Hi, our racking dealers keep asking for a pallet shuttle: the flat battery carriage that a forklift sets on the rails of a deep storage lane. By radio it runs in under a pallet, picks it up, carries it along the lane and sets it down. We'd sell about 300 a year through dealers, at a middle price, so cost counts but breakdowns cost us more. Their fitters service it with hand tools, and a dead one 40 m down a lane must be recoverable.

It carries 1,500 kg, set down up to 100 mm off centre either way. Pallets are 1,200 mm along the lane, and it mustn't stick out past them. The rails are 940 mm apart at their inner edges, which have a 3 mm radius, and 1,150 mm between their webs. Cross ties lie 15 mm below the running surface. Pallet undersides stand 150 mm above it: I want 15 mm clear running under, and the load carried at least 20 mm clear. Lifting may take 3 s. Speed should be 1 m/s empty and 0.8 m/s loaded, with 6 hours on a charge. Keep it under 320 kg for the forklift, and every voltage under 60 V. Anyone must be able to stop it from either end. It works indoors, dry but dusty, at 0 to 40 °C, with splinters and film about.

We're a steel fabricator with a machine shop. There's money for a few small moulds and none for large dies, and a couple of fitters build each machine from start to finish.

**Design reasoning**

Heights are from the belly's underside; x runs along the lane.

**1. What the lane leaves for the machine**
- The treads run 10 mm above the belly, which leaves 5 mm over the cross ties for tyre squash and wear.
- The lifting strips' tops lie 140 high, 130 above the rail, so they pass 20 mm under a pallet. A 45 mm stroke then carries it 25 mm clear.
- I allow 280 kg for the machine. Loaded, it weighs 1,780 × 9.81 = 17.5 kN.
- With the load 100 mm off centre both ways, the worst lifting point takes (0.5 + 100/870) × (0.5 + 100/800) = 38 % of 14.7 kN, or 5.7 kN.

**2. Eight small wheels, four of them driven**
- The axles are at x = ±171.5 and ±317.5. With the load off centre, an outer wheel takes 21 % of the payload and an eighth of the machine: 3.11 + 0.34 = 3.45 kN, say 3.5.
- Four wheels at the outer places would take up to 6.3 kN each. The outer 6205 bearing would then see 9.8 kN, above its 7.8 kN static rating. With eight on even rails it sees 3.5 × (1 + 35.5/64) = 5.4 kN; what uneven rails add has to be worked out.
- Each wheel is 100 x 40 with a TPU tyre, on a 25 mm axle in its own bolted cartridge with two sealed bearings.

**3. Staying between the rails**
- Four steel guide rollers, 50 x 10, stand 4 mm out of the belly, with 2 mm of play to each rail.
- The shallow belly and the rail's radius leave them only 6 mm of flank, so the treads are hardened steel. A skew force of 5 % of the weight is 0.9 kN.

**4. Raising 1.5 t by 45 mm**
- Four cranks of 22.5 mm throw carry rollers in level slots under two strips. Half a turn is the whole stroke, and at the top the load asks no torque.
- Screw jacks lose. Even in the 3 s allowed, the mean lifting power is 14.7 kN × 0.045 m / 3 s = 221 W, and at about 30 % efficiency self-locking screws would need about 740 W throughout. The cranks peak at 338 N m × 1.05 rad/s = 354 W, or 416 W at the motor, so a 750 W servo can do it in 2 s.
- Wedges lose too. At 15° they need 168 mm of slide for the same lift, and hold the load only by brake or friction.
- Two 25 mm posts guide each strip. A pallet on the strip's inner edge, 58 mm from the beam, twists a post by up to 5.7 × 58 = 331 N m. That is 218 MPa in the stem, so the posts are 42CrMo4 with a 2 mm fillet. The flange's four M6 keep it shut only up to 350 N m, too near on an assumed preload, so they must grow.
- A jaw on each slot block keeps the strip captive at work. With the cranks a quarter turn back the strip lifts off, which is how fitters reach the wells.

**5. The lift's drive**
- Needed: (14.7 kN + 0.3 kN of strips) × 22.5 mm = 338 N m. Given: 2.4 N m × 200 × 0.85 = 408 N m, from a 750 W servo, a 120:1 reducer and a 12 to 20 tooth chain. Half a turn at 90 degrees/s takes 2 s.
- The triplex chain pulls 338 / 0.0507 = 6.7 kN and breaks at 66.7. The reducer's shaft may take only 5 kN sideways, so the pinion has an outboard bearing, which leaves the reducer about 6.7 × 37/96 = 2.6 kN, taking its own bearing 10 mm inside its face.
- A 3 kN shaft would bear that, but not what comes above about 390 N m at the cranks, which a pallet on the strips' edges may bring about. The 500 N m limit brings 500 / 0.0507 × 37/96 = 3.8 kN, or with 37/86 4.2 kN if the reducer's bearing lies right at its face. The 5 kN reducer may be dearer but is no larger, with the floor 2.5 mm below it.
- A duplex chain keeps the front cranks in step. Its two turnbuckles set the timing and take up slack.

**6. The travel drive**
- Rolling at an assumed 2 % takes 349 N × 0.05 m = 17.5 N m, and one servo gives 29 rated and 87 peak. A second motor would add a reducer and a drive for torque that isn't needed.
- 3,000 rpm through 13.1:1 gives 229 rpm, or 1.2 m/s.
- A through axle drives one wheel on each side, and a short chain the wheel beside it.

**7. A frame that is true after welding**
- Laser-cut plates form one weldment: a 4 mm floor, 10 mm side plates and inner walls, and 8 mm webs. The lift wells lie between the walls.
- Wheel and lift seats are bored after welding, because weld distortion would put shafts out of line. Shims under the lift housings make up the distance between the walls.
- In the middle bay, chains run along the near wall and most cables along the far one. A steel guard stands between the timing chain and the battery. No cable moves in use.

**8. Power and stopping**
- Sixteen 3.2 V, 30 Ah lithium iron phosphate cells give 51.2 V and 1.54 kWh. Six hours allow a mean draw of 256 W. A brake chopper acts from 59 V.
- Each end has a stop button with two contacts. The drives brake first, and after 1.5 s a safety relay removes torque and lets the spring brakes in. A loaded stop from 1.2 m/s takes (87/0.05 + 349) / 1,780 = 1.17 m/s², so about 1 s.
- The charging socket also takes a rescue battery in the lane, and the floor has a tow hole at each end.

**Making, at 300 a year**
- Frame, covers and brackets: laser cut, bent where needed, welded or screwed. This needs no large dies.
- Wheel housings: sand-cast ductile iron, turned all over.
- Shafts, axles and posts: turned and ground 42CrMo4. Cranks: milled from bar.
- Tyres, wheel caps and laser hoods: small moulds. The end borders' dip: a small press tool.
- Bought: servos, reducers, drives, chains, sprockets, bearings, cells, switchgear and sensors.

**Assembly and service**
1. Weld, bore, drill and coat the frame.
2. Fit the axles, cartridges and wheels.
3. Drop in both gear motors on their slotted plates, then the guide blocks.
4. Lower the lift shafts into open slots; add bearings, housings and cranks.
5. Close and tension the chains; fit the guard.
6. Fit electrics, harness, battery and sensors.
7. Plug in the ends and slide them onto their pins, then fit the well covers.
8. Lower the strips, fit their rollers through the side plates, add the ranging lasers, and close the fairings and deck.

For service, eight screws free the deck, and four more and its plug free the battery.

**Check against the brief**
- 1,500 kg, 100 mm off centre: to be tested. With a pallet on the strips' inner edges, the posts press their bushes with 2 × 14.7 kN × 58/46 = 37 kN in all. At an assumed friction of 0.1 that adds 83 N m to the 338 needed, which is past the 408 rated, though within the 500 N m current limit.
- Within the 1,200 mm pallet: 1,128 over the stop buttons, so met only within 36 mm of the pallet's middle. At 100 mm off it sticks out 64, so the controller must centre it first, which isn't shown yet.
- Rails: met, 1,046 wide over the rub strips, or 1,050 with guide play, between webs at 1,150; the belly clears the ties by 5 on new, unloaded tyres.
- 15 mm under a pallet, 20 mm carried: the first is met with 20. Of the 25 carried, tyre squash, wear and sag may take 5, so squash must be measured and a wear limit set.
- Lift in 3 s: 2 s by calculation, to be tested with that friction.
- 1 m/s empty, 0.8 loaded: met by calculation, 1.2 m/s available.
- 6 hours: not shown. Running loaded at 0.8 m/s takes 349 × 0.8 = 279 W at the wheels alone, over the 256; I must ask the buyer for the duty, which may need larger cells.
- Radio over 40 m, dust, splinters, film and temperature: to be tested.
- Under 320 kg: 260 to 280 estimated, to be weighed.
- Under 60 V: met at rest, 16 × 3.65 = 58.4 V at full charge; braking peaks to be tested. If they reach 60, the charge and chopper limits must come down.
- Stop from either end: provided, to be tested.
- Recovery from the lane: not met yet, and then to be tested. The charging socket is at the front only. From the rear there is just the tow hole, and the travel brake, which has no hand release, then drags with 4.5 N m × 13.1 / 0.05 m = 1.2 kN. Before any machine goes to a dealer, this brake must get a release that a fitter can work from either end without power, and that can't stay off once the machine drives again; it takes a different brake and some room. Which brake, where it fits and how its release reaches both ends have still to be worked out, and the model has none of it.
- Hand-tool service: met for battery, wheels and strips; gear motors, chains and lift bearings still to be tried.
- Middle price: not costed.

A trade-off I accept: on a flat floor the machine sits on its belly and can't drive.

Still open: the guide rollers have little flank, and need more rollers beside them if it wears. The cranks have no hard stop and rely on encoder and switches; a quarter turn past the top leaves the load 2.5 mm clear, so they need a removable stop. The wheel bearings' own lips are their only seals, and need covers if dust or film gets past.

design.py (build123d, millimetres) builds the pieces and their assembly, and ends with product, the parts list, where each made piece names the folder of its shop programs. Its other words: bodies: what moves as one, the first standing still; joins: how the copies of a body hold; joints: a tree, each at 0 in the pose drawn; loops: pins that close a linkage; couples: gears, screws, belts and cables; rolls: how it runs on the floor; cables: drawn only; order: each copy with the way it comes from, and how far; show: about six seconds of the product at work; along: threaded on before the wire is fixed; carries: the load of its use; yearly: how many are made in a year; spec: the ratings, loads, sizes and flows of such a product; drives: what moves each axis; tools: tool points with their payload. Part 1 of 5:

FILE: design.py
"""Two-way radio pallet shuttle for 1,500 kg. x runs along the lane, z = 0 is the underside of the belly."""
import functools
import math
from collections import namedtuple

from build123d import *


# ---- Body
HALF_L, HALF_W, BELLY_Y = 559, 522, 464
DECK_Z, SKIRT_Z, SHOULDER_R, BELLY_CHAMFER, CORNER_R = 131, 22, 20, 14, 2
SEAM_X, DECK_X, DECK_Y, SEAM = 515, 428, 320, 0.5
SKIN_T, THIN_T = 3, 2  # covers and panels; fairings and brackets
PANEL_X, FRAME_Z = HALF_L - SKIN_T, DECK_Z - SKIN_T  # inner faces of the end panels and of the deck
DECK_SCREW_X, DECK_SCREW_YS, WELL_SCREW_X = 420, (135, 274), 140
DECK_NOTCH, DECK_NOTCH_X = (20, 5), 200  # two hooks lift the deck's near edge here
ARCH_X0, ARCH_X1, ARCH_Z, ARCH_CORNER = 114, 381, 112, (43, 31)
FAIRING_Y, FAIRING_FOOT = 457, 36
TOP_WINDOW, TOP_WINDOW_Y = (78, 34), 485
TOP_NOTCH, TOP_NOTCH_X = (65, 19), 92
TOP_SLOT, TOP_SLOT_AT = (40, 8), (489, 491)
SIDE_WINDOW, SIDE_EYE_X, SIDE_EYE_Z = (25, 12), 92, 88
RUB_H, RUB_T = 31, 1
TAB_W, TAB_SCREW_Z = 24, 102  # the fairing's tabs between the wheels of a pair
SCOOP_X, SCOOP_Y0, SCOOP_Y1, SCOOP_DEPTH, TONGUE_Y = 521, 270, 290, 8, 296
SLANT_WINDOW, SLANT_WINDOW_X, SLANT_Y = (16, 32), 544, 184

# ---- End faces, as (y, z); the rear face repeats the front one's sensors, lights and stop button
EYE_WINDOW, EYE_YS, EYE_Z = (30, 12), (-164, 0, 164), 78.5
LIGHT_Y, LIGHT_Z, LIGHT_L, LIGHT_H, LIGHT_SLANT = 244, 102, 68, 14, 14
LIGHT_PLATE, LIGHT_STUD, LIGHT_GAP, LENS_FLANGE = (110, 22), 49, 5, 2
HOOD_AT, HOOD_SIZE, HOOD_MOUTH, HOOD_THROAT, HOOD_SCREWS = (-480, 78.5), (46, 83), (38, 66), (30, 44), (37.5, 75)
HOOD_LIFT, BEZEL_T, FUNNEL_L = 40, 2.5, 26
POWER_AT, CHARGE_AT, CHARGE_SIZE, CHARGE_SCREWS = (-437, 96), (-439.5, 56.5), (18, 36), 19
CHARGE_HOLE = (CHARGE_SIZE[0] + 3, CHARGE_SIZE[1] + 4)  # in the bulkhead
STOP_AT, STOP_WELL, CUP_L = (455, 60.5), 41, 14
SERVICE_AT, SERVICE_HOLE, SERVICE_SCREW = ((441, 96), (480, 96)), 24, (12, 9.5)  # D-size panel cut-out
PANEL_PINS, PANEL_PIN_L = [(s * 160, 28) for s in (-1, 1)], 12  # they locate the end in the bulkhead
PANEL_RESTS = [(s * y, z) for y, z in ((60, 108), (365, 112)) for s in (-1, 1)]  # they pass a push on the panel to the bulkhead
ROOF_Y = 340  # the well covers roof the corners from here outward
PANEL_LUG, PANEL_LUG_AT = (20, 24), (310, 80)  # each end is screwed down on two brackets, deep in the border's open notches and clear of the strips
PANE_PLAY, LENS_PLAY = 0.2, 0.3  # round a window and a lens in their coated openings
UP_EYE_Y, UP_EYE_Z, SLANT_Z, SLANT_ANGLE = 308, 114, 100, 60  # the pallet sensor's angle is from the vertical
IO_SIZE, IO_Z, IO_SCREWS = (90, 36, 33), 30, 104

# ---- Chassis
FLOOR_T, PLATE_T, WEB_T, LEDGE_T = 4, 10, 8, 4
SIDE_Y, WALL_Y, BULKHEAD_X = BELLY_Y - PLATE_T, 325, SEAM_X - WEB_T  # inner faces
WELL_Y = WALL_Y + PLATE_T  # the lift wells lie between WELL_Y and SIDE_Y
TOE_Z, WING_Y, WING_Z, MOUNT_TOP = 30, 506, 124, FRAME_Z - LEDGE_T - 1
CROSS_XS, RIB_X, RIB_SCREW_Y = (-232, 138), 58, 424
WELD_PLAY = 2.5  # between a welded plate and a ledge or cover; their screws' holes are drilled after welding, from one template
LEDGE_W, LEDGE_FOOT, LEDGE_SCREW_XS, WALL_THREAD = 40, (383, 497), (391, 487), 11
HARNESS_AT, SUPPLY_AT, WELL_HOLE_Z, RIB_HOLE_AT = (272, 100), (208, 92), 44, (441, 106)
BORING_WINDOW_D, DRIVER_HOLE_D = 66, 16  # in the side plates, in line with the lift bearings and their screws
TOW_X, TOW_D = 487, 20  # a hook goes into the floor here
GROMMET_D, RIB_GROMMET_D, SMALL_GROMMET_D = 30, 20, 16
CLIP_XS, CLIP_BORE, CLIP_R, CLIP_SCREW = (160, 330), 11, 7, 12.5  # the charging leads' clips
LANE_ZS = (22, 46)  # along the cross member: the charging leads below, the sensor leads above
LANE_CLIPS = [(y, z) for y in (-215, -12) for z in LANE_ZS]
GUARD_Y, GUARD_H, GUARD_FOOT, GUARD_SCREW = 274, 118, 20, (40, 13)  # the wall between the timing chain and the battery
GUARD_XS, HATCH_XS = (-23, 128), (-222, -24)  # its front length carries the conduit; the rear one has no lead on it, and lifts out to bare the lower turnbuckle
CONDUIT, CONDUIT_Y = (22, 25, 72), 268  # takes the near side's leads between the chain's runs
BUNDLE = [(0, 0)] + [(6.5 * math.cos(k * math.pi / 3), 6.5 * math.sin(k * math.pi / 3)) for k in range(1, 7)]  # the seven ways of a cable entry
WAY_DS = (5, 4, 4, 5, 4, 4, 5)  # their cables; each way is moulded 0.5 smaller, and is drawn as its cable stretches it
# Over the shafts the harness is clipped down on a steel rail, which stands on two pillars.
RAIL_YS, RAIL_LIP, RAIL_END, PILLAR_L, PILLAR_Y = (256, 304), 12, 10, 85, 291
FRONT_PILLARS, REAR_PILLARS = (168, 485), (-485, -262)
RAIL_Z = FLOOR_T + PILLAR_L
SADDLE_D, SADDLE_W, SADDLE_X, SADDLE_PITCH = 18, 12, 470, 105
FRONT_SADDLES, REAR_SADDLES = [SADDLE_X - k * SADDLE_PITCH for k in range(3)], [k * SADDLE_PITCH - SADDLE_X for k in range(2)]
LASER_SIZE, LASER_X, LASER_SCREWS = (50, 45, 33), 481, ((17, -17), (17, 17))
LASER_LEAD, SENSOR_LEAD_D = (481, 85), 3.5
LASER_ENTRY = (-420, 90)  # a grommet in the bulkhead grips the laser's lead and holds it clear of the slot block

# ---- Chains, ISO 606
ChainSize = namedtuple("ChainSize", "name pitch roller pin high waist inside over plate row tooth grams")
B08 = ChainSize("08B", 12.7, 8.51, 4.45, 11.81, 9.4, 7.75, 11.3, 1.55, 13.92, 7.2, 8.7)
B10 = ChainSize("10B", 15.875, 10.16, 5.08, 14.73, 11.7, 9.65, 13.28, 1.6, 16.59, 9, 14.7)
Chain = namedtuple("Chain", "size rows teeth pinion links")
PAIR_CHAIN, TRAVEL_CHAIN = Chain(B08, 1, 13, 13, 36), Chain(B08, 1, 17, 13, 30)
# At mid-stroke under 1,500 kg the lift chain pulls 6.7 kN and breaks at 66.7; the timing chain pulls 3.5 kN and breaks at 44.5.
LIFT_CHAIN, TIMING_CHAIN = Chain(B10, 3, 20, 12, 30), Chain(B10, 2, 19, 19, 112)
# The timing chain only runs to and fro. It is two lengths with a turnbuckle in each run: the lower sets the front cranks in step, the upper takes up the slack.
TIMING_TAILS = ((18, 19), (27, 28))  # pitches beyond the sprocket at each end of the rear and of the front length
TURNBUCKLE = (10, 16, 50, 5)  # thread, across flats, sleeve, lock nut
TRAVEL_CHAIN_Y, LIFT_CHAIN_Y, TIMING_CHAIN_Y, MOUNT_Y = 230, 225, 298, 186  # on the near side


def pitch_radius(chain, teeth=None):
    return chain.size.pitch / 2 / math.sin(math.pi / (teeth or chain.teeth))


def rim_width(chain):
    """A sprocket's width over its rows of teeth."""
    return chain.size.tooth + (chain.rows - 1) * chain.size.row


def centres(chain):
    """The distance between two sprockets at which a chain closes without slack."""
    span = chain.links * chain.size.pitch / 2
    for _ in range(20):
        lean = math.asin((pitch_radius(chain) - pitch_radius(chain, chain.pinion)) / span)
        span = (chain.links - chain.teeth * (0.5 + lean / math.pi) - chain.pinion * (0.5 - lean / math.pi)) * chain.size.pitch / 2 / math.cos(lean)
    return span


# ---- Wheels; the treads stand on the rails, and the belly hangs between these
WHEEL_D, WHEEL_W, WHEEL_Y, AXLE_Z, OUTER_X = 100, 40, 512, 60, 317.5
INNER_X = OUTER_X - centres(PAIR_CHAIN)
RIM_D, CAP_D, CAP_T = 80, 75, 2
HUB_D, TYRE_LIP, HUB_POCKET_D, HUB_POCKET, HUB_BOSS = 88, 4, 66, 15, 8
HUB_BOSS_D = 31  # the 6205's abutment; the keyway runs out through it
AXLE_D, COLLAR_D, COLLAR_L, AXLE_SEAT_D = 25, 32, 6, 30
PAIR_SEAT_D, AXLE_RELIEF_D, SPACER_LAND = 26, 24.9, 2  # the sprocket passes freely over the bearings' seats, and the axle is eased between these
WHEEL_BEARING = (AXLE_D, 52, 15)  # 6205-2RS
SPACER_L, RING_L, PINION_L, AXLE_SPROCKET_L = 49, 7, 28, 40
INNER_BEARING_Y = BELLY_Y - SPACER_L - 2 * WHEEL_BEARING[2]
PAIR_Y = INNER_BEARING_Y - RING_L - PINION_L  # the shoulder behind a wheel's sprocket
AXLE_END_Y = WHEEL_Y - HUB_POCKET - 0.5
AXLE_SEAT_Y = TRAVEL_CHAIN_Y - rim_width(TRAVEL_CHAIN) / 2
HOUSING_D, HOUSING_FLANGE_D, HOUSING_FLANGE_T, HOUSING_PCD, HOUSING_END = 64, 94, 7, 78, 7  # the flange clears the rail by 3
SPOT_D, SPOT_DEPTH = HOUSING_FLANGE_D + 2, 1  # the flange's seat, faced square to the bores
CIRCLIP_D, CIRCLIP_T, CIRCLIP_GROOVE = 55, 2, 2.15  # DIN 472 52 x 2
WASHER_D, WASHER_T, END_THREAD, LOCK_WASHER = 36, 4, 18, (8.7, 13.5, 2.5)
# DIN 6885 A: width, height, length, depth in the shaft. No flank bears more than 115 MPa at the rated load.
AXLE_KEY, DRIVE_KEY, LIFT_KEY, TIMING_KEY = (8, 7, 20, 4), (8, 7, 36, 4), (12, 8, 63, 5), (12, 8, 40, 5)
TRAVEL_PINION_KEY, LIFT_PINION_KEY = (6, 6, 32, 3.5), (8, 7, 56, 4)
WHEEL_KEY_Y, PAIR_KEY_Y, AXLE_KEY_Y = 484, PAIR_Y + PINION_L / 2, AXLE_SEAT_Y + AXLE_SPROCKET_L / 2
# A rider in a slot of the inner wall lifts each wheel chain's upper run, and takes up 1.7 % of its length
RIDER, RIDER_HEAD, RIDER_LIFT, RIDER_X = (16.2, 26, 28), (20, 2), 24, (OUTER_X + INNER_X) / 2
RIDER_Z = AXLE_Z + pitch_radius(PAIR_CHAIN) - (B08.high + RIDER[1]) / 2
# The belly's depth leaves the guide rollers 6 mm of the rail's flank, so their treads are steel: each bears 1.5 kN there, and a skew of 5 % asks 0.86.
GUIDE_X, GUIDE_Y, GUIDE_D, GUIDE_W, GUIDE_Z = 384, 443, 50, 10, 0.5
ROLLER_BLOCK, ROLLER_BLOCK_Z, ROLLER_BLOCK_SCREWS = (38, 25, 35), 17, (24, 23)

# ---- Lift
STRIP_L, STRIP_Y0, STRIP_Y1, STRIP_T, STRIP_Z, STRIP_R = 1112, 342, 455, 6, 134, 8
POST_X, POST_Y, POST_PILOT, POST_PCD, POST_HEAD_HOLE = 371, 362, 16, 36, 11
# A pallet on a strip's edge twists each post by 213 N m: 141 MPa in the stem, and the flange's four M6 keep it shut up to 350 N m.
POST_D, POST_PLAY, POST_L, POST_FILLET, POST_PILOT_L = 25, 0.1, 123, 2, 12
POST_FLANGE_D, POST_FLANGE_T, POST_FLATS = 48, 8, 38
POST_PAD_L, POST_PAD_T = 80, PLATE_T - SPOT_DEPTH  # welded to strip and beam, and then faced
POST_FLOAT_D = POST_PILOT + 1  # a strip's first post is centred by its pilot; the second is screwed tight where its bushes put it
BUSH = (POST_D, 28, 20)
GUIDE_BLOCK, GUIDE_BLOCK_Z, GUIDE_SCREWS = (35, 50, 66), 48, (20, 40)
GUIDE_BACK = POST_Y - WELL_Y + SPOT_DEPTH
GUIDE_SEAT_W, GUIDE_SEAT_Z, GUIDE_SEAT_R = GUIDE_BLOCK[0] + 1, GUIDE_BLOCK_Z - 1, 10  # the block lies on a seat that is milled in the welded wall
STROKE, CRANK_X, CRANK_Z = 45, 435, 64
THROW = STROKE / 2
# At mid-stroke the rear shaft tilts 0.3 degrees in its near bearing, under 10 kN: sealed spherical roller bearings take 2 degrees and 60 kN.
SHAFT_D, SHAFT_SEAT_D, LIFT_BEARING = 42, 40, (35, 72, 23)  # 22207
LIFT_SPROCKET_L, TIMING_SPROCKET_L, LIFT_PINION_L, TRAVEL_PINION_L = 64.5, 42, 60, 36
PINION_HUB, LIFT_PINION_HUB, AXLE_HUB, LIFT_HUB = 38, 43, 52, 70
END_FLOAT, SHIM_T = 0.3, 1  # shims of 0 to 2 under each lift housing make up the welded walls' distance, and leave this float
SHAFT_SEAT_Y = LIFT_CHAIN_Y - rim_width(LIFT_CHAIN) / 2
LIFT_KEY_Y, TIMING_KEY_Y = SHAFT_SEAT_Y + LIFT_SPROCKET_L / 2, TIMING_CHAIN_Y + (rim_width(TIMING_CHAIN) - TIMING_KEY[2]) / 2 + 3
LIFT_FLANGE, LIFT_SCREWS, LIFT_SPIGOT_D, LIFT_SPIGOT_L, LIFT_LIP_D, LIFT_LIP_T = (88, 106, 13), (64, 86), 84, 12, 60, 3
CRANK_Y, CRANK_T, CRANK_BORE_L, CRANK_HUB_R, CRANK_NOSE_R = 351, 35, 25, 27, 16
SHAFT_END_Y, CROSS_PIN, CROSS_PIN_Y = CRANK_Y + CRANK_BORE_L - 0.5, (10, 50), 363
TRACK_ROLLER, PIN_COLLAR_D, PIN_COLLAR_L = (20, 47, 25), 27, 1.5  # NUTR 20
ROLLER_Y = CRANK_Y + CRANK_T + PIN_COLLAR_L
BEAM_Y, BEAM_T, BEAM_X, BEAM_Z, BEAM_BELLY_Z, BEAM_ARCH_R = ROLLER_Y + TRACK_ROLLER[2] / 2, 15, 503, 80, 58, 36
SLOT_BLOCK_L, SLOT_BLOCK_T, SLOT_BLOCK_Z, SLOT_SCREWS, SLOT_SCREW_Z, SLOT_PLAY = 136, 20, 8, 118, 22, 0.2
# Both switches watch the beam's lower edge: it covers the lower one within 5 of the bottom, and clears the upper one within 4 of the top
SWITCH_X, SWITCH_ZS, SWITCH_L, SWITCH_GAP = -30, (BEAM_BELLY_Z + 3, BEAM_BELLY_Z + STROKE - 5), 78, 2.5
SHOE_L, SHOE_T, SHOE_SCREWS = 24, 20, 44
PAD, PAD_XS, PAD_SCREWS = (60, 40, 4), (-350, 90), 36  # under the timing chain's lower run
CHAIN_NOTCH = (50, 26)  # in the cross members

# ---- Gear motors
TRAVEL_X, LIFT_X, GEAR_Y = OUTER_X - centres(TRAVEL_CHAIN), centres(LIFT_CHAIN) - CRANK_X, MOUNT_Y - PLATE_T
# reducer: body diameter, body length, adapter square, pilot, bolt circle, screw, shaft, key, collar length, seat length
TRAVEL_REDUCER = (90, 62, 90, 68, 80, 6, 22, TRAVEL_PINION_KEY, TRAVEL_CHAIN_Y + rim_width(TRAVEL_CHAIN) / 2 - TRAVEL_PINION_L - GEAR_Y, TRAVEL_PINION_L)
PINION_BEARING = (25, 52, 18)  # 22205, sealed
LIFT_REDUCER = (115, 105, 100, 80, 100, 10, PINION_BEARING[0], LIFT_PINION_KEY, LIFT_CHAIN_Y + rim_width(LIFT_CHAIN) / 2 - LIFT_PINION_L - GEAR_Y, LIFT_PINION_L + RING_L + PINION_BEARING[2])
# The lift pinion runs between two bearings. The outer one takes 4.1 of the chain's 6.7 kN, in a steady that slides with the motor plate and is clamped to a welded lug.
STEADY_Y, STEADY_T, STEADY_R, STEADY_TAIL, STEADY_SCREWS = 253, 20, 38, 80, (66, 44)
STEADY_LUG_X, STEADY_LUG_TOP, STEADY_SLOT_W, KEY_HOLE_D = 49, 106, 12, 12
TRAVEL_RATIO, LIFT_RATIO, ADAPTER_L = 10, 120, 45
# Each gear motor sits on a slotted plate. A jack screw draws it toward the cross member, and it is clamped from the motor's side, clear of the chain.
# plate: length, height, slots apart along, slots apart upward, screw
TRAVEL_PLATE, LIFT_PLATE = (144, 100, 112, 72, 8), (162, 110, 128, 82, 10)
TAKE_UP, LET_OFF, JACK_THREAD, FORK_W, HUB_WAY_D = 6, 1, 16, 58, 48
PILOT_L, OUTPUT_COLLAR_D = 3, 35
CLAMP_D, CLAMP_Z, CLAMP_SCREW_R, CLAMP_LUG, CLAMP_SLIT = 46, 16, 15.5, 7, 1.5
SERVO_SQUARE, SERVO_PILOT, SERVO_PCD, SERVO_SHAFT, SERVO_FLANGE_T = 80, 70, 90, (19, 35), 10  # standard 80 mm servo flange
STATOR_L, BRAKE_L, ENCODER_L = 100, 42, 28
SERVO_PLUGS, SERVO_PLUG = ((-16, -80), (0, -120), (16, -156)), (16, 14, 24)  # power, brake, encoder: x, z
DRIVE_SIZE, DRIVE_SCREWS, DRIVE_XS, DRIVE_TOP = (150, 97, 34), (138, 70), (224, -320), 46

# ---- Battery and electrics
CELL, CELL_POLES, CELL_POLE_H, CELLS_IN_ROW, CELL_GAP = (148, 27, 97), 123, 3, 8, 3
# Each row is banded between two end plates, with a foam pad on every face that insulates and takes the swelling.
CELL_PAD, END_PLATE, BAND, BAND_ZS, LINER = (144, 92, 1), (CELL[0], 94, 6), (16, 0.8), (24, 72), (298, 224, 1)
CELL_PITCH, DIE_CUT_R = CELL[1] + CELL_PAD[2], 3
ROW_L, ROW_Y = CELLS_IN_ROW * CELL_PITCH + CELL_PAD[2] + 2 * END_PLATE[2], -10
BATTERY_AT, CASE, CASE_FLANGE, LID_FOOT = (-52, -112), (300, 268, 116), 18, 18
LID_SCREWS, FOOT_SCREWS, BUSBAR, BUSBAR_BOW = (240, 246), (328, 200), (46, 18, 1), (7, 3, 4)
POLE_WASHER = (11, 1.2)
STRAP = (25, 2)
BMS_SIZE, BMS_AT, BMS_SCREWS = (120, 60, 20), (77, 46), 100
OUTLET_SIZE, OUTLET_Z, OUTLET_SCREWS = (56, 20), 96, 72
TRAY_AT, TRAY, TRAY_SCREWS = (-47, 170), (336, 270, 6), (316, 250)
TRAY_Z = FLOOR_T + TRAY[2]
# unit on the tray: x, y, length, width, height
UNITS = {"Main fuse": (-135, 72, 70, 26, 24), "Contactor": (-165, 135, 54, 54, 60), "Distribution block": (-55, 130, 60, 44, 40),
         "Control fuse": (-135, 195, 56, 18, 22), "Converter": (48, 92, 100, 70, 30), "Safety relay": (-140, 262, 96, 45, 66), "Charge fuse": (60, 151, 56, 18, 22),
         "Precharge unit": (-140, 222, 70, 28, 30)}
UNIT_EAR, UNIT_FLANGE = 7, 4
RESISTOR, RESISTOR_AT, THERMAL_SWITCH = (110, 40, 20), (-340, 285), (20, 12, 12)  # on the floor, which cools it
BOARD_AT, BOARD, BOARD_T, BOARD_SCREWS, BOARD_LIFT = (25, 225), (160, 100), 1.6, (150, 90), 10
# socket on the controller: x, y, poles
SOCKETS = {"rear io": (-58, 42, 4), "far eye 1": (-42, 42, 3), "far eye 2": (-28, 42, 3), "down": (-14, 42, 3), "up": (0, 42, 3),
           "near eye 1": (14, 42, 3), "near eye 2": (28, 42, 3), "sounder": (41, 42, 2), "front io": (57, 42, 4),
           "supply": (-60, -42, 2), "relay": (-44, -42, 4), "lift drive": (-26, -42, 3), "travel drive": (-8, -42, 3),
           "battery": (9, -42, 3), "serial": (25, -42, 3), "usb": (42, -42, 5)}
RADIO_AT = (72, 0)
EYE, EYE_SCREWS = (31, 20, 11), 25.4
BRACKET_W, BRACKET_REACH, BRACKET_DROP, BRACKET_SCREWS, BRACKET_SCREW_DROP, BRACKET_SEAT = 36, 39, 22, 20, 14, 29
SLANT_DROP, SLANT_SCREW_DROP, SLANT_REACH, SLANT_SEAT = 18, 11, 27, 19
FOOT_BRACKET_XS, PUCK, PUCK_Z = (88, 484), (70, 30, 11), 108

PITCH = {3: 0.5, 4: 0.7, 5: 0.8, 6: 1, 8: 1.25, 10: 1.5, 12: 1}
CLEAR = {3: 3.4, 4: 4.5, 5: 5.5, 6: 6.6, 8: 9, 10: 11}
BOARD_HOLE = {3: 3.2, 4: 4.3}
TAP_DRILL = {3: 2.5, 4: 3.3, 5: 4.2, 6: 5, 8: 6.8, 10: 8.5}
CLINCH = {3: (4.2, 6.3, 1.5), 4: (5.4, 7.9, 2)}  # self-clinching nuts: hole, body, height
SINK = 2.24  # ISO 10642 head over thread diameter
LEAD_IN, SLIP, TIGHT, CENTRE_D = 0.5, 0.04, 0.02, 5
BEARING_FIT, HUB_FIT = 0.015, -0.02  # on a shaft: m5 in a bearing, which goes on warm; g6 in a hub
SIDES = (-1, 1)
ON = (Align.CENTER, Align.CENTER, Align.MIN)
UNDER = (Align.CENTER, Align.CENTER, Align.MAX)
UP, DOWN, AHEAD, BACK, FAR, NEAR = (0, 0, 1), (0, 0, -1), (1, 0, 0), (-1, 0, 0), (0, 1, 0), (0, -1, 0)


def at(origin, out=UP, x_dir=None):
    """The place whose z axis points along out."""
    return Location(Plane(origin, x_dir=x_dir, z_dir=out))


def corners(width, height, x=0, y=0):
    return [(x + i * width / 2, y + j * height / 2) for i in SIDES for j in SIDES]


def square_on(circle):
    return corners(circle / math.sqrt(2), circle / math.sqrt(2))


# ---------------------------------------------------------------- shared features


def turned(outline):
    """The half section of a round piece, from (radius, z) points."""
    with BuildSketch(Plane.XZ) as half:
        with BuildLine():
            Polyline(*outline, close=True)
        make_face()
    return half.sketch


@functools.cache
def blind_hole(d, depth, drill, deep):
    """A tapped or reamed hole under z = 0, with what is left of the drilled one, and the drill's point."""
    with BuildPart() as hole:
        revolve(turned([(0, 0), (d / 2, 0), (d / 2, -depth), (drill / 2, -depth), (drill / 2, -deep), (0, -deep - 0.3 * drill)]), Axis.Z)
    return hole.part


def blind_thread(d, depth):
    return blind_hole(d, depth, TAP_DRILL[d], depth + 3 * PITCH[d])


def sunk_hole(d):
    CounterSinkHole(CLEAR[d] / 2, SINK * d / 2, counter_sink_angle=90)


def folded(path, thick, radii, plane):
    """The section of bent sheet, from its fold: the metal lies to the left of the path, and radii are the bends' inside radii."""
    points = [Vector(p) for p in path]
    ways = [(b - a).normalized() for a, b in zip(points, points[1:])]
    lefts = [Vector(-w.Y, w.X) for w in ways]
    other = [p + (m + n) * (thick / (1 + m.dot(n))) for p, m, n in zip(points, lefts[:1] + lefts, lefts + lefts[-1:])]
    with BuildSketch(plane) as section:
        with BuildLine():
            Polyline(*points, *other[::-1], close=True)
        make_face()
        for k, radius in enumerate(radii, 1):
            outside, inside = (points[k], other[k]) if ways[k - 1].cross(ways[k]).Z > 0 else (other[k], points[k])
            fillet(section.vertices().sort_by_distance(inside)[0], radius)
            fillet(section.vertices().sort_by_distance(outside)[0], radius + thick)
    return section.sketch


def keyway(key, shaft_d, z):
    """The closed keyway on the +x side of a shaft, as a sketch on its floor."""
    with BuildSketch(Plane((shaft_d / 2 - key[3], 0, z), x_dir=UP, z_dir=AHEAD)) as slot:
        SlotOverall(key[2], key[0])
    return slot.sketch


def charge_outline(grow, plane):
    """The two-lobed face of the charging socket."""
    w, h = CHARGE_SIZE[0] + 2 * grow, CHARGE_SIZE[1] + 2 * grow
    with BuildSketch(plane) as face:
        with Locations((0, -CHARGE_SIZE[1] / 4), (0, CHARGE_SIZE[1] / 4)):
            Circle(w / 2)
        with Locations((-w / 4, 0)):
            Rectangle(w / 2, h)
        with Locations((0, 0)):
            Rectangle(w / 2, h / 2)
        fillet(face.vertices().filter_by(lambda v: 0 < v.X < w / 3), 1)
    return face.sketch


def light_outline(hand, grow, plane):
    """A light's slanted window; its top leans toward hand."""
    x, y, lean = LIGHT_L / 2 + grow * math.sqrt(2), LIGHT_H / 2 + grow, hand * (LIGHT_SLANT / 2 + grow)
    with BuildSketch(plane) as window:
        Polygon((-x - lean, -y), (x - lean, -y), (x + lean, y), (-x + lean, y), align=None)
        fillet(window.vertices(), 1.5 + grow)
    return window.sketch


# ---------------------------------------------------------------- chassis: one weldment

AXLE_XS = (OUTER_X, INNER_X, -INNER_X, -OUTER_X)
SIDE_BRACKETS = [(s * SIDE_EYE_X, SIDE_EYE_Z - EYE[2] / 2) for s in SIDES] + [(0, PUCK_Z)]
FOOT_BRACKETS = [(s * x, SKIRT_Z + THIN_T) for x in FOOT_BRACKET_XS for s in SIDES]
END_BRACKETS = [(y, EYE_Z - EYE[2] / 2) for y in EYE_YS]
PANEL_BRACKETS = [(s * PANEL_LUG_AT[0], PANEL_LUG_AT[1]) for s in SIDES]
DRIVE_TAPS, TRAY_TAPS = [p for x in DRIVE_XS for p in corners(*DRIVE_SCREWS, x, SUPPLY_AT[0])], corners(*TRAY_SCREWS, *TRAY_AT)
SLOT_SCREW_XS = [i * CRANK_X + j * SLOT_SCREWS / 2 for i in SIDES for j in SIDES]
ROLLER_BLOCK_HOLES = [(i * GUIDE_X + j * ROLLER_BLOCK_SCREWS[0] / 2, ROLLER_BLOCK_Z + ROLLER_BLOCK_SCREWS[1]) for i in SIDES for j in SIDES]
GUARD_TAPS = [(x - s * GUARD_SCREW[0], GUARD_SCREW[1] - GUARD_Y) for ends in (GUARD_XS, HATCH_XS) for x, s in zip(ends, SIDES)]
PAD_TAPS = [(x + s * PAD_SCREWS / 2, -TIMING_CHAIN_Y) for x in PAD_XS for s in SIDES]
RESISTOR_TAPS = [(RESISTOR_AT[0] + s * (RESISTOR[0] / 2 + UNIT_EAR), RESISTOR_AT[1]) for s in SIDES]
JACK_AT, STEADY_JACK_AT = (PLATE_T / 2 - MOUNT_Y, CRANK_Z), (-STEADY_Y - STEADY_T / 2, CRANK_Z)
STEADY_HOLES = [(STEADY_SCREWS[0], s * STEADY_SCREWS[1] / 2) for s in SIDES]
STEADY_SLOTS = [(x + TAKE_UP / 2 - LET_OFF, CRANK_Z + z) for x, z in STEADY_HOLES]
LASER_HOLES = [(LASER_X + x, HOOD_AT[1] + z) for x, z in LASER_SCREWS]
TAB_XS = [s * (OUTER_X + INNER_X) / 2 for s in SIDES]
CLIP_HOLES = [(x, RIB_HOLE_AT[1] + CLIP_SCREW) for x in CLIP_XS]
GUIDE_MID_Z = GUIDE_BLOCK_Z + GUIDE_BLOCK[2] / 2 - 2  # all four screws lie between the timing chain's runs


def bracket_holes(brackets, drop=BRACKET_SCREW_DROP):
    return [(x + s * BRACKET_SCREWS / 2, z - drop) for x, z in brackets for s in SIDES]


def make_floor():
    with BuildPart() as floor:
        with BuildSketch():
            Rectangle(2 * SEAM_X, 2 * SIDE_Y)
            with Locations(*corners(2 * GUIDE_X, 2 * (GUIDE_Y + GUIDE_D / 2))):
                SlotCenterToCenter(GUIDE_D, GUIDE_D + 6, rotation=90, mode=Mode.SUBTRACT)
            with GridLocations(2 * POST_X, 2 * POST_Y, 2, 2):
                Circle(POST_D / 2 + 3, mode=Mode.SUBTRACT)  # the posts dip in here, and the wells drain
            with GridLocations(2 * TOW_X, 0, 2, 1):
                Circle(TOW_D / 2, mode=Mode.SUBTRACT)
        extrude(amount=FLOOR_T)
        with Locations(*DRIVE_TAPS, *TRAY_TAPS, *GUARD_TAPS, *PAD_TAPS, *RESISTOR_TAPS, *corners(*FOOT_SCREWS, *BATTERY_AT)):
            Hole(4 / 2)
        with Locations(*[at((x, PILLAR_Y, 0), DOWN) for x in FRONT_PILLARS + REAR_PILLARS]):
            sunk_hole(4)
    return floor.part


def make_side_plate():
    toe, low, top = PANEL_X - SEAM, SKIN_T + SEAM, DECK_Z - THIN_T
    heel = HALF_L - BELLY_CHAMFER - 1.5
    half = [(SEAM_X, 0), (SEAM_X, low), (heel, low), (toe, low + toe - heel), (toe, TOE_Z), (BULKHEAD_X, TOE_Z), (BULKHEAD_X, top)]
    with BuildPart() as plate:
        with BuildSketch() as outline:
            Polygon(*half, *[(-x, z) for x, z in half[::-1]], align=None)  # the toes close the belly's ends
            with Locations((-GUIDE_X, 0), (GUIDE_X, 0)):
                RectangleRounded(GUIDE_D + 4, 2 * ROLLER_BLOCK_Z, 3, mode=Mode.SUBTRACT)
            with Locations((0, WELL_HOLE_Z), LASER_LEAD):
                Circle(SMALL_GROMMET_D / 2, mode=Mode.SUBTRACT)
            with Locations(*[(s * CRANK_X, CRANK_Z) for s in SIDES]):
                Circle(BORING_WINDOW_D / 2, mode=Mode.SUBTRACT)
                with GridLocations(*LIFT_SCREWS, 2, 2):
                    Circle(DRIVER_HOLE_D / 2, mode=Mode.SUBTRACT)
            with GridLocations(2 * CRANK_X - LIFT_SCREWS[0], 0, 2, 1):
                Rectangle(DRIVER_HOLE_D, 2 * CRANK_Z - LIFT_SCREWS[1], mode=Mode.SUBTRACT)  # one of the four opens into the roller's notch
        extrude(amount=PLATE_T)
        with Locations(*[(x, AXLE_Z, PLATE_T) for x in AXLE_XS]):
            CounterBoreHole(HOUSING_D / 2, SPOT_D / 2, SPOT_DEPTH)
            with Locations(*square_on(HOUSING_PCD)):
                Hole(6 / 2)
        with Locations(*bracket_holes(SIDE_BRACKETS), *bracket_holes(FOOT_BRACKETS, -BRACKET_SCREW_DROP), *LASER_HOLES, *CLIP_HOLES, *[(x, TAB_SCREW_Z) for x in TAB_XS]):
            Hole(4 / 2)
        with Locations(*[(x, z, PLATE_T) for x, z in ROLLER_BLOCK_HOLES]):
            sunk_hole(6)
    return plate.part


def inner_wall(well):
    """well is the way from the wall's middle plane to its face in the lift well, 1 or -1 along z."""
    with BuildPart() as wall:
        with BuildSketch():
            with Locations((0, (FLOOR_T + FRAME_Z) / 2)):
                Rectangle(2 * BULKHEAD_X, FRAME_Z - FLOOR_T)
            with Locations(*[(s * sum(LEDGE_FOOT) / 2, FRAME_Z) for s in SIDES]):
                Rectangle(LEDGE_FOOT[1] - LEDGE_FOOT[0] + 2 * WELD_PLAY, 2 * LEDGE_T, mode=Mode.SUBTRACT)
            with Locations(*[(s * CRANK_X, FRAME_Z) for s in SIDES]):
                Rectangle(SHAFT_D + 4, 2 * (FRAME_Z - CRANK_Z), mode=Mode.SUBTRACT)  # the lift shafts drop in here
            with Locations((OUTER_X, AXLE_Z)):
                Circle(COLLAR_D / 2 + 6, mode=Mode.SUBTRACT)
            with Locations((0, WELL_HOLE_Z)):
                Circle(GROMMET_D / 2, mode=Mode.SUBTRACT)
            with Locations((RIDER_X, RIDER_Z + (RIDER_LIFT - LET_OFF) / 2)):
                SlotCenterToCenter(RIDER_LIFT + LET_OFF, CLEAR[8], rotation=90, mode=Mode.SUBTRACT)
        extrude(amount=PLATE_T)
        with Locations(*[(s * CRANK_X, CRANK_Z) for s in SIDES]):
            Hole(LIFT_SPIGOT_D / 2)
            with GridLocations(*LIFT_SCREWS, 2, 2):
                Hole(8 / 2)
        with Locations(*[(s * POST_X, GUIDE_MID_Z) for s in SIDES]):
            with GridLocations(*GUIDE_SCREWS, 2, 2):
                Hole(CLEAR[6] / 2)
            with GridLocations(0, GUIDE_SCREWS[1], 1, 2):
                Hole(6 / 2)  # dowels
        with BuildSketch(Plane.XZ.offset(-GUIDE_SEAT_Z)):
            with Locations(*[(s * POST_X, PLATE_T / 2 + well * (PLATE_T / 2 - SPOT_DEPTH + GUIDE_SEAT_R)) for s in SIDES]):
                SlotCenterToCenter(GUIDE_SEAT_W, 2 * GUIDE_SEAT_R)  # the guide blocks' seats
        extrude(amount=-FRAME_Z, mode=Mode.SUBTRACT)
        edge = [(s * x, FRAME_Z - LEDGE_T) for x in LEDGE_SCREW_XS for s in SIDES] + [(s * WELL_SCREW_X, FRAME_Z) for s in SIDES]
        with Locations(*[at((x, z, PLATE_T / 2), FAR) for x, z in edge]):
            add(blind_thread(4, WALL_THREAD), mode=Mode.SUBTRACT)
    return wall.part


def make_inner_wall():
    return inner_wall(1)


def make_far_inner_wall():
    with BuildPart() as wall:
        add(inner_wall(-1))
        with Locations(*[(SWITCH_X, z) for z in SWITCH_ZS]):
            Hole(12.5 / 2)
    return wall.part


def make_bulkhead():
    half = [(SIDE_Y, FLOOR_T), (SIDE_Y, TOE_Z), (WING_Y, TOE_Z), (WING_Y, WING_Z), (WING_Y - FRAME_Z + WING_Z, FRAME_Z)]
    with BuildPart() as bulkhead:
        with BuildSketch():
            Polygon(*half, *[(-y, z) for y, z in half[::-1]], align=None)
            with Locations(*[(s * HARNESS_AT[0], HARNESS_AT[1]) for s in SIDES]):
                Circle(GROMMET_D / 2, mode=Mode.SUBTRACT)
            with Locations(HOOD_AT):
                RectangleRounded(HOOD_THROAT[0] - 2, HOOD_THROAT[1] - 2, 3, mode=Mode.SUBTRACT)
            with Locations(CHARGE_AT):
                RectangleRounded(*CHARGE_HOLE, 3, mode=Mode.SUBTRACT)
            with Locations(LASER_ENTRY):
                Circle(SMALL_GROMMET_D / 2, mode=Mode.SUBTRACT)
        extrude(amount=WEB_T)
        with Locations(*PANEL_PINS):
            Hole(CLEAR[6] / 2)
        with Locations(*bracket_holes(END_BRACKETS + PANEL_BRACKETS), *bracket_holes([(SLANT_Y, SLANT_Z)], SLANT_SCREW_DROP), *[(s * IO_SCREWS / 2, IO_Z) for s in SIDES]):
            Hole(4 / 2)
        with Locations(*corners(*HOOD_SCREWS, *HOOD_AT), *[(i * UP_EYE_Y + j * EYE_SCREWS / 2, UP_EYE_Z) for i in SIDES for j in SIDES]):
            Hole(3 / 2)
    return bulkhead.part


def make_cross_member():
    with BuildPart() as member:
        with BuildSketch():
            with Locations((0, (FLOOR_T + FRAME_Z) / 2)):
                Rectangle(2 * WALL_Y, FRAME_Z - FLOOR_T)
            with Locations((-WALL_Y, FLOOR_T), (-WALL_Y, FRAME_Z - FLOOR_T)):
                RectangleRounded(2 * CHAIN_NOTCH[0], 2 * CHAIN_NOTCH[1], 4, mode=Mode.SUBTRACT)  # the timing chain's two runs
            with Locations(HARNESS_AT, SUPPLY_AT):
                Circle(GROMMET_D / 2, mode=Mode.SUBTRACT)
            with Locations((-95, CRANK_Z), (85, CRANK_Z)):
                SlotOverall(130, 60, mode=Mode.SUBTRACT)  # air passes between the bays
        extrude(amount=WEB_T)
        with Locations(*[(-TIMING_CHAIN_Y, CRANK_Z + s * SHOE_SCREWS / 2) for s in SIDES]):
            Hole(6 / 2)
        with Locations(JACK_AT, STEADY_JACK_AT):
            Hole(CLEAR[6] / 2)
        with Locations(*[(y, z + CLIP_SCREW) for y, z in LANE_CLIPS]):
            Hole(4 / 2)
    return member.part


def make_well_rib():
    with BuildPart() as rib:
        with BuildSketch():
            with Locations(((WELL_Y + SIDE_Y) / 2, (FLOOR_T + FRAME_Z) / 2)):
                Rectangle(SIDE_Y - WELL_Y, FRAME_Z - FLOOR_T)
            with Locations((BEAM_Y, FRAME_Z)):
                RectangleRounded(BEAM_T + 13, 2 * (FRAME_Z - BEAM_BELLY_Z + 4), 5, mode=Mode.SUBTRACT)
            with Locations(RIB_HOLE_AT):
                Circle(RIB_GROMMET_D / 2, mode=Mode.SUBTRACT)
        extrude(amount=WEB_T)
        with Locations(at((RIB_SCREW_Y, FRAME_Z, WEB_T / 2), FAR)):
            add(blind_thread(4, WALL_THREAD), mode=Mode.SUBTRACT)
    return rib.part


def mount_holes(plate, axis_z, toward):
    """Where the screws stand in a motor plate's slots while the chain is new; the plate is drawn toward +x or -x."""
    return corners(*plate[2:4], toward * (TAKE_UP / 2 - LET_OFF), axis_z)


def motor_mount(plate, axis_z, toward, x0, x1):
    """The fork that a gear motor drops into; its axis is at x = 0."""
    with BuildPart() as mount:
        with BuildSketch():
            with Locations(((x0 + x1) / 2, (FLOOR_T + MOUNT_TOP) / 2)):
                Rectangle(x1 - x0, MOUNT_TOP - FLOOR_T)
            with Locations((0, FRAME_Z)):
                RectangleRounded(FORK_W, 2 * (FRAME_Z - axis_z) + HUB_WAY_D, OUTPUT_COLLAR_D / 2, mode=Mode.SUBTRACT)
        extrude(amount=PLATE_T)
        with Locations(*mount_holes(plate, axis_z, toward)):
            Hole(plate[4] / 2)
    return mount.part


def make_travel_mount():
    return motor_mount(TRAVEL_PLATE, AXLE_Z, -1, CROSS_XS[1] + WEB_T / 2 - TRAVEL_X, TRAVEL_PLATE[0] / 2)


def make_lift_mount():
    """Spans from the cross member to the bulkhead, which take the chain's moment between them."""
    with BuildPart() as mount:
        add(motor_mount(LIFT_PLATE, CRANK_Z, 1, -BULKHEAD_X - LIFT_X, CROSS_XS[0] - WEB_T / 2 - LIFT_X))
        with BuildSketch():
            with Locations((-CRANK_X - LIFT_X, FRAME_Z)):
                SlotCenterToCenter(2 * (FRAME_Z - CRANK_Z), SHAFT_D + 6, rotation=90)  # the lift shaft drops in here
            with Locations(*STEADY_SLOTS):
                SlotCenterToCenter(TAKE_UP, KEY_HOLE_D)
        extrude(amount=PLATE_T, mode=Mode.SUBTRACT)
    return mount.part


def make_steady_lug():
    """Stands in the corner of floor and cross member, in line with the chain's pull; the pinion's axis is at x = 0."""
    with BuildPart() as lug:
        with BuildSketch():
            with Locations((STEADY_LUG_X, FLOOR_T)):
                Rectangle(CROSS_XS[0] - WEB_T / 2 - LIFT_X - STEADY_LUG_X, STEADY_LUG_TOP - FLOOR_T, align=Align.MIN)
            with Locations(*STEADY_SLOTS):
                SlotCenterToCenter(TAKE_UP, STEADY_SLOT_W, mode=Mode.SUBTRACT)
        extrude(amount=PLATE_T)
    return lug.part


def make_pinion_steady():
    """Its face on the lug is z = 0. The bore is H7, and the bearing's outer ring finds its own place along it."""
    with BuildPart() as steady:
        with BuildSketch() as outline:
            Rectangle(STEADY_TAIL, 2 * STEADY_R, align=(Align.MIN, Align.CENTER))
            fillet(outline.vertices().group_by(Axis.X)[-1], 5)
            Circle(STEADY_R)
        extrude(amount=STEADY_T)
        Hole(PINION_BEARING[1] / 2)
        chamfer(steady.edges(Select.LAST).filter_by(GeomType.CIRCLE).sort_by(Axis.Z)[0], LEAD_IN)
        with Locations(*STEADY_HOLES):
            Hole(10 / 2)
        with Locations(at((STEADY_TAIL, 0, STEADY_T / 2), AHEAD)):
            add(blind_thread(6, JACK_THREAD), mode=Mode.SUBTRACT)
    return steady.part


PILOT_PLAY, PILOT_DEPTH = 0.1, PILOT_L + 0.5


def motor_plate(plate, reducer, axis_z, toward):
    """The reducer's face lies on z = 0."""
    with BuildPart() as slide:
        with BuildSketch():
            RectangleRounded(*plate[:2], 5)
            Circle(HUB_WAY_D / 2, mode=Mode.SUBTRACT)
            with GridLocations(*plate[2:4], 2, 2):
                SlotCenterToCenter(TAKE_UP, CLEAR[plate[4]], mode=Mode.SUBTRACT)
        extrude(amount=PLATE_T)
        Cylinder((reducer[3] + PILOT_PLAY) / 2, PILOT_DEPTH, align=ON, mode=Mode.SUBTRACT)
        chamfer(slide.edges().filter_by(GeomType.CIRCLE).group_by(Axis.Z)[0].sort_by(SortBy.RADIUS)[-1], LEAD_IN)
        with Locations(*[(x, y, PLATE_T) for x, y in square_on(reducer[4])]):
            sunk_hole(reducer[5])
        with Locations(at((toward * plate[0] / 2, JACK_AT[1] - axis_z, PLATE_T / 2), (toward, 0, 0))):
            add(blind_thread(6, JACK_THREAD), mode=Mode.SUBTRACT)
    return slide.part


def make_travel_motor_plate():
    return motor_plate(TRAVEL_PLATE, TRAVEL_REDUCER, AXLE_Z, -1)


def make_lift_motor_plate():
    with BuildPart() as slide:
        add(motor_plate(LIFT_PLATE, LIFT_REDUCER, CRANK_Z, 1))
        with Locations(*STEADY_HOLES):
            Hole(KEY_HOLE_D / 2)  # the key reaches the steady's screws through plate and mount
    return slide.part


GUARD_FOLD = ([(0, GUARD_H), (0, 0), (GUARD_FOOT, 0)], THIN_T, (THIN_T,), Plane.YZ)


def guard_length(x0, x1):
    """Keeps cables and hands off the timing chain; it stands on z = 0, with its back on y = 0."""
    with BuildPart() as guard:
        extrude(Pos(x0, 0) * folded(*GUARD_FOLD), amount=x1 - x0, dir=AHEAD)
        with Locations((x0 + GUARD_SCREW[0], GUARD_SCREW[1]), (x1 - GUARD_SCREW[0], GUARD_SCREW[1])):
            Hole(CLEAR[5] / 2)
    return guard.part


def make_chain_guard():
    with BuildPart() as guard:
        add(guard_length(*GUARD_XS))
        with Locations(at((0, 0, WELL_HOLE_Z - FLOOR_T), FAR)):
            Hole(CONDUIT[1] / 2 + 0.5)
    return guard.part


def make_chain_hatch():
    return guard_length(*HATCH_XS)


RAIL_FOLD = ([(RAIL_YS[0], 0), (RAIL_YS[1], 0), (RAIL_YS[1], RAIL_LIP)], THIN_T, (THIN_T,), Plane.YZ)


def harness_rail(pillars, saddles):
    """Lies between the harness and the shafts; z = 0 is its underside."""
    with BuildPart() as rail:
        extrude(Pos(pillars[0] - RAIL_END, 0) * folded(*RAIL_FOLD), amount=pillars[1] - pillars[0] + 2 * RAIL_END, dir=AHEAD)
        with Locations(*[(x, PILLAR_Y) for x in pillars]):
            Hole(CLEAR[4] / 2)
        with Locations(*[(x, PILLAR_Y) for x in saddles]):
            Hole(CLINCH[4][0] / 2)
    return rail.part


def make_front_harness_rail():
    return harness_rail(FRONT_PILLARS, FRONT_SADDLES)


def make_rear_harness_rail():
    return harness_rail(REAR_PILLARS, REAR_SADDLES)


def make_ledge():
    """Carries the deck's edge, and closes the lift shaft's slots. Its origin lies under the deck's seam."""
    with BuildPart() as ledge:
        with BuildSketch() as outline:
            Rectangle(LEDGE_W, 2 * WALL_Y)
            with Locations(*[(sum(LEDGE_FOOT) / 2 - DECK_X, s * (WELL_Y - 8)) for s in SIDES]):
                Rectangle(LEDGE_FOOT[1] - LEDGE_FOOT[0], 22)
            fillet(outline.vertices(), 3)
        extrude(amount=LEDGE_T)
        with Locations(*[(DECK_SCREW_X - DECK_X, s * y) for y in (*DECK_SCREW_YS, WALL_Y + PLATE_T / 2) for s in SIDES]):
            Hole(4 / 2)
        with Locations(*[(x - DECK_X, s * (WALL_Y + PLATE_T / 2), LEDGE_T) for x in LEDGE_SCREW_XS for s in SIDES]):
            sunk_hole(4)
    return ledge.part


# ---------------------------------------------------------------- skin

DECK_HOLES = [p for y in DECK_SCREW_YS for p in corners(2 * DECK_SCREW_X, 2 * y)]
WELL_HOLES = [(s * x, -y) for x, y in ((WELL_SCREW_X, WALL_Y + PLATE_T / 2), (DECK_SCREW_X, WALL_Y + PLATE_T / 2), (RIB_X, RIB_SCREW_Y)) for s in SIDES]


def make_deck_cover():
    with BuildPart() as cover:
        with BuildSketch():
            RectangleRounded(2 * DECK_X, 2 * DECK_Y, 2)
            with Locations(*[(s * DECK_NOTCH_X, -DECK_Y) for s in SIDES]):
                RectangleRounded(DECK_NOTCH[0], 2 * DECK_NOTCH[1], 2, mode=Mode.SUBTRACT)
        extrude(amount=SKIN_T)
        with Locations(*[(x, y, SKIN_T) for x, y in DECK_HOLES]):
            sunk_hole(4)
    return cover.part


def make_well_cover():
    """Keeps splinters and fingers out of the lift well and of both ends' corners while the strip is up; under the strip."""
    y0, y1 = DECK_Y + SEAM, SIDE_Y - WELD_PLAY
    with BuildPart() as cover:
        with BuildSketch():
            with Locations((0, -(y0 + y1) / 2)):
                Rectangle(2 * SEAM_X, y1 - y0)
            with Locations(*[(s * (SEAM_X + PANEL_X - WELD_PLAY) / 2, (WELD_PLAY - FAIRING_Y - ROOF_Y) / 2) for s in SIDES]):
                Rectangle(PANEL_X - WELD_PLAY - SEAM_X, FAIRING_Y - WELD_PLAY - ROOF_Y)
            with Locations((0, -BEAM_Y)):
                RectangleRounded(2 * BEAM_X + 6, BEAM_T + 13, 3, mode=Mode.SUBTRACT)
            with Locations(*[(s * RIB_X, -y1) for s in SIDES]):
                RectangleRounded(3 * WEB_T, WEB_T, 3, mode=Mode.SUBTRACT)  # clears the ends of the ribs' welds
            with Locations(*[(s * POST_X, -BEAM_Y) for s in SIDES]):
                RectangleRounded(POST_PAD_L + 13, BEAM_Y - POST_Y + POST_FLATS / 2 + WELD_PLAY, 3, align=(Align.CENTER, Align.MIN), mode=Mode.SUBTRACT)
        extrude(amount=SKIN_T)
        with Locations(*[(x, y, SKIN_T) for x, y in WELL_HOLES]):
            sunk_hole(4)
    return cover.part

def scoop(drop, past=0):
    """The room above the dip in a border's edge, which rolls off from the deck; lowered by drop and carried on past the edge."""
    run = PANEL_X - SCOOP_X
    roll = (run ** 2 + SCOOP_DEPTH ** 2) / (2 * SCOOP_DEPTH)
    with BuildPart() as room:
        with BuildSketch(Plane.XZ):
            with Locations((0, -drop - SCOOP_DEPTH)):
                Rectangle(2 * run, 2 * SCOOP_DEPTH)
            with Locations((-run, -roll)):
                Circle(roll - drop, mode=Mode.SUBTRACT)
        extrude(amount=SCOOP_Y1, both=True)
        with BuildSketch(Plane.YZ.offset(past)):
            foot = 2 * SCOOP_Y0 - SCOOP_Y1
            Polygon((-SCOOP_Y1, -drop), (-foot, -drop - 2 * SCOOP_DEPTH), (foot, -drop - 2 * SCOOP_DEPTH), (SCOOP_Y1, -drop), align=None)
        extrude(amount=-run - past, mode=Mode.INTERSECT)
    return room.part


def border_outline(grow=0):
    x0, x1 = DECK_X + SEAM - PANEL_X - grow, SEAM_X - PANEL_X + grow
    half = [(x0, -DECK_Y - grow), (x1, -DECK_Y - grow), (x1, -TONGUE_Y - grow), (grow, -TONGUE_Y - grow)]
    with BuildSketch() as outline:
        Polygon(*half, *[(x, -y) for x, y in half[::-1]], align=None)
    return outline.sketch


def make_border():
    with BuildPart() as border:
        extrude(border_outline(), amount=-SKIN_T, dir=UP)
        add(scoop(SKIN_T))
        add(scoop(0), mode=Mode.SUBTRACT)
        with BuildSketch():
            with Locations((SLANT_WINDOW_X - PANEL_X, SLANT_Y)):
                RectangleRounded(*SLANT_WINDOW, 2)
        extrude(amount=-SCOOP_DEPTH - SKIN_T, mode=Mode.SUBTRACT)
    return border.part


PANEL_FOLD = ([(SEAM_X + SEAM - HALF_L, 0), (-BELLY_CHAMFER, 0), (0, BELLY_CHAMFER), (0, DECK_Z)], SKIN_T, (SKIN_T, SKIN_T), Plane.XZ)


def end_panel(controls):
    """An end face, which is x = 0, as it is cut and bent."""
    half = [(BELLY_Y, 0), (BELLY_Y, SKIRT_Z), (HALF_W, SKIRT_Z), (HALF_W, DECK_Z), (SCOOP_Y1, DECK_Z), (SCOOP_Y0, DECK_Z - SCOOP_DEPTH)]
    with BuildPart() as panel:
        extrude(folded(*PANEL_FOLD), amount=HALF_W, both=True)
        with BuildSketch(Plane.YZ) as face:
            Polygon(*half, *[(-y, z) for y, z in half[::-1]], align=None)
            fillet(face.vertices().filter_by(lambda v: abs(v.X) > HALF_W - 1 and v.Y > DECK_Z - 1), SHOULDER_R)
        extrude(amount=SEAM_X - HALF_L, mode=Mode.INTERSECT)
        with BuildSketch(Plane.YZ):
            with Locations(*[(y, EYE_Z) for y in EYE_YS]):
                RectangleRounded(*EYE_WINDOW, 1.5)
            for hand in SIDES:
                with Locations((hand * LIGHT_Y, LIGHT_Z)):
                    add(light_outline(hand, 0, Plane.XY))
            with Locations(HOOD_AT):
                RectangleRounded(*HOOD_SIZE, 2)
            with Locations(STOP_AT):
                Circle(STOP_WELL / 2)
            if controls:
                with Locations(POWER_AT):
                    Circle(22.3 / 2)
                with Locations(CHARGE_AT):
                    add(charge_outline(0.5, Plane.XY))
                with Locations(*SERVICE_AT):
                    Circle(SERVICE_HOLE / 2)
                    with Locations(*[(s * SERVICE_SCREW[0], s * SERVICE_SCREW[1]) for s in SIDES]):
                        Circle(3 / 2)
        extrude(amount=-SKIN_T, mode=Mode.SUBTRACT)
    return panel.part


def blended(panel):
    """Rounds the face into the two corner caps, as far as the sheet allows"""
    with BuildPart() as end:
        add(panel)
        fillet(end.faces().sort_by(Axis.X)[-1].outer_wire().edges().filter_by(lambda e: abs(e.center().Y) > HALF_W - SHOULDER_R), CORNER_R)
    return end.part


def make_front_panel():
    return blended(end_panel(True))


def make_rear_panel():
    return blended(end_panel(False))  # no power button and no sockets


SHOULDER = [(HALF_W - FAIRING_Y, DECK_Z), (0, DECK_Z), (0, SKIRT_Z)]
CAP_FOLD = (SHOULDER, THIN_T, (SHOULDER_R - THIN_T,), Plane.YZ)
FAIRING_FOLD = ([*SHOULDER, (FAIRING_FOOT, SKIRT_Z)], THIN_T, (SHOULDER_R - THIN_T, THIN_T), Plane.YZ)


def make_corner_cap():
    """Its origin lies under the outer face, halfway along."""
    with BuildPart() as cap:
        extrude(folded(*CAP_FOLD), amount=(PANEL_X - SEAM_X - SEAM) / 2, both=True)
    return cap.part


def make_fairing():
    """Its outer face is y = 0."""
    dx, dz = ARCH_CORNER
    arch = [(ARCH_X0, 0), (ARCH_X1, 0), (ARCH_X1, ARCH_Z - dz), (ARCH_X1 - dx, ARCH_Z), (ARCH_X0 + dx, ARCH_Z), (ARCH_X0, ARCH_Z - dz)]
    with BuildPart() as fairing:
        extrude(folded(*FAIRING_FOLD), amount=SEAM_X, both=True)
        with BuildSketch(Plane.XZ):
            Polygon(*arch, align=None)
            with Locations((SIDE_EYE_X, SIDE_EYE_Z)):
                RectangleRounded(*SIDE_WINDOW, 1.5)
            mirror(about=Plane.YZ)
        extrude(amount=-FAIRING_FOOT, mode=Mode.SUBTRACT)
        with BuildSketch(Plane.XY.offset(DECK_Z)):
            with Locations((0, HALF_W - TOP_WINDOW_Y)):
                RectangleRounded(*TOP_WINDOW, 2)
            with Locations(*[(s * TOP_NOTCH_X, HALF_W - FAIRING_Y) for s in SIDES]):
                RectangleRounded(TOP_NOTCH[0], 2 * TOP_NOTCH[1], 2)
            with Locations(*[(s * TOP_SLOT_AT[0], HALF_W - TOP_SLOT_AT[1]) for s in SIDES]):
                SlotOverall(*TOP_SLOT)
        extrude(amount=-THIN_T, mode=Mode.SUBTRACT)
        with Locations(*[(x, HALF_W - BELLY_Y - BRACKET_SEAT, SKIRT_Z + THIN_T) for x, _ in FOOT_BRACKETS]):
            Cylinder(CLEAR[5] / 2, THIN_T, align=UNDER, mode=Mode.SUBTRACT)  # screwed from below
    return fairing.part


def make_fairing_tab():
    """Hangs from the fairing's top; y is the height over the belly."""
    with BuildPart() as tab:
        with BuildSketch():
            with Locations((0, DECK_Z - THIN_T)):
                Rectangle(TAB_W, DECK_Z - THIN_T - TAB_SCREW_Z, align=(Align.CENTER, Align.MAX))
            with Locations((0, TAB_SCREW_Z)):
                Circle(TAB_W / 2)
                Circle(CLEAR[5] / 2, mode=Mode.SUBTRACT)
        extrude(amount=SKIN_T)
    return tab.part


def flat_pane(size, thick, radius):
    with BuildPart() as pane:
        with BuildSketch():
            RectangleRounded(*size, radius)
        extrude(amount=thick)
    return pane.part


def make_rub_strip():
    return flat_pane((2 * ARCH_X0, RUB_H - 2 * THIN_T), RUB_T, 1)


def make_red_window():
    return flat_pane([v - 2 * PANE_PLAY for v in EYE_WINDOW], THIN_T, 1.2)


def make_side_window():
    return flat_pane([v - 2 * PANE_PLAY for v in SIDE_WINDOW], THIN_T, 1.2)


def lens(hand):
    with BuildPart() as part:
        with BuildSketch():
            RectangleRounded(*LIGHT_PLATE, 3)
        extrude(amount=-LENS_FLANGE)
        extrude(light_outline(hand, -LENS_PLAY, Plane.XY), amount=SKIN_T, dir=UP)
        with GridLocations(2 * LIGHT_STUD, 0, 2, 1):
            Hole(6.2 / 2)  # clears a weld stud's foot
    return part.part


def make_left_lens():
    return lens(-1)


def make_right_lens():
    return lens(1)


def funnel(grow):
    """The hood's opening; z = 0 is the back of its bezel."""
    with BuildPart() as opening:
        for size, z in ((HOOD_THROAT, BEZEL_T - FUNNEL_L), (HOOD_MOUTH, BEZEL_T)):
            with BuildSketch(Plane.XY.offset(z)):
                RectangleRounded(size[0] + 2 * grow, size[1] + 2 * grow, 3 + grow)
        loft()
    return opening.part


def make_laser_hood():
    with BuildPart() as hood:
        add(flat_pane([v - 0.8 for v in HOOD_SIZE], BEZEL_T, 1.6))
        add(funnel(THIN_T))
        add(funnel(0), mode=Mode.SUBTRACT)
        with GridLocations(*HOOD_SCREWS, 2, 2):
            Hole(CLEAR[3] / 2)
    return hood.part


CUP_OUTSIDE = [(STOP_WELL / 2 + THIN_T, -CUP_L + 1), (STOP_WELL / 2 + THIN_T - 1, -CUP_L)]
CUP_INSIDE = [(STOP_WELL / 2, 0), (STOP_WELL / 2, THIN_T - CUP_L), (8.1, THIN_T - CUP_L), (8.1, -CUP_L)]


def make_stop_cup():
    with BuildPart() as cup:
        revolve(turned([*CUP_INSIDE, *CUP_OUTSIDE[::-1], (STOP_WELL / 2 + THIN_T, 0)]), Axis.Z)
    return cup.part


def make_panel_lug():
    """Stands on the panel's back along x = 0."""
    with BuildPart() as lug:
        with BuildSketch() as outline:
            Rectangle(*PANEL_LUG, align=(Align.MAX, Align.CENTER))
            fillet(outline.vertices().group_by(Axis.X)[0], 4)
        extrude(amount=LEDGE_T)
        with Locations((SEAM_X + BRACKET_SEAT - PANEL_X, 0)):
            Hole(CLEAR[5] / 2)
    return lug.part


CHARGE_L, CHARGE_PIN_X = 48, PANEL_X - CHARGE_SCREWS - 4


def make_socket_lug():
    """Stands on the bulkhead along x = 0, so that the end comes off without the charging leads."""
    with BuildPart() as lug:
        with BuildSketch() as outline:
            Rectangle(CHARGE_PIN_X - SEAM_X + 8, CHARGE_HOLE[1] + 12, align=(Align.MIN, Align.CENTER))
            fillet(outline.vertices().group_by(Axis.X)[-1], 4)
        extrude(amount=SKIN_T)
        with Locations(*[(CHARGE_PIN_X - SEAM_X, s * CHARGE_SCREWS / 2) for s in SIDES]):
            Hole(3 / 2)
    return lug.part


BRACKET_FOLD = ([(-BRACKET_DROP, 0), (0, 0), (0, BRACKET_REACH)], THIN_T, (THIN_T,), Plane.YZ)
SLANT_FOLD = ([(-SLANT_DROP, 0), (0, 0), Vector(SLANT_REACH, 0).rotate(Axis.Z, SLANT_ANGLE)], THIN_T, (THIN_T,), Plane.YZ)
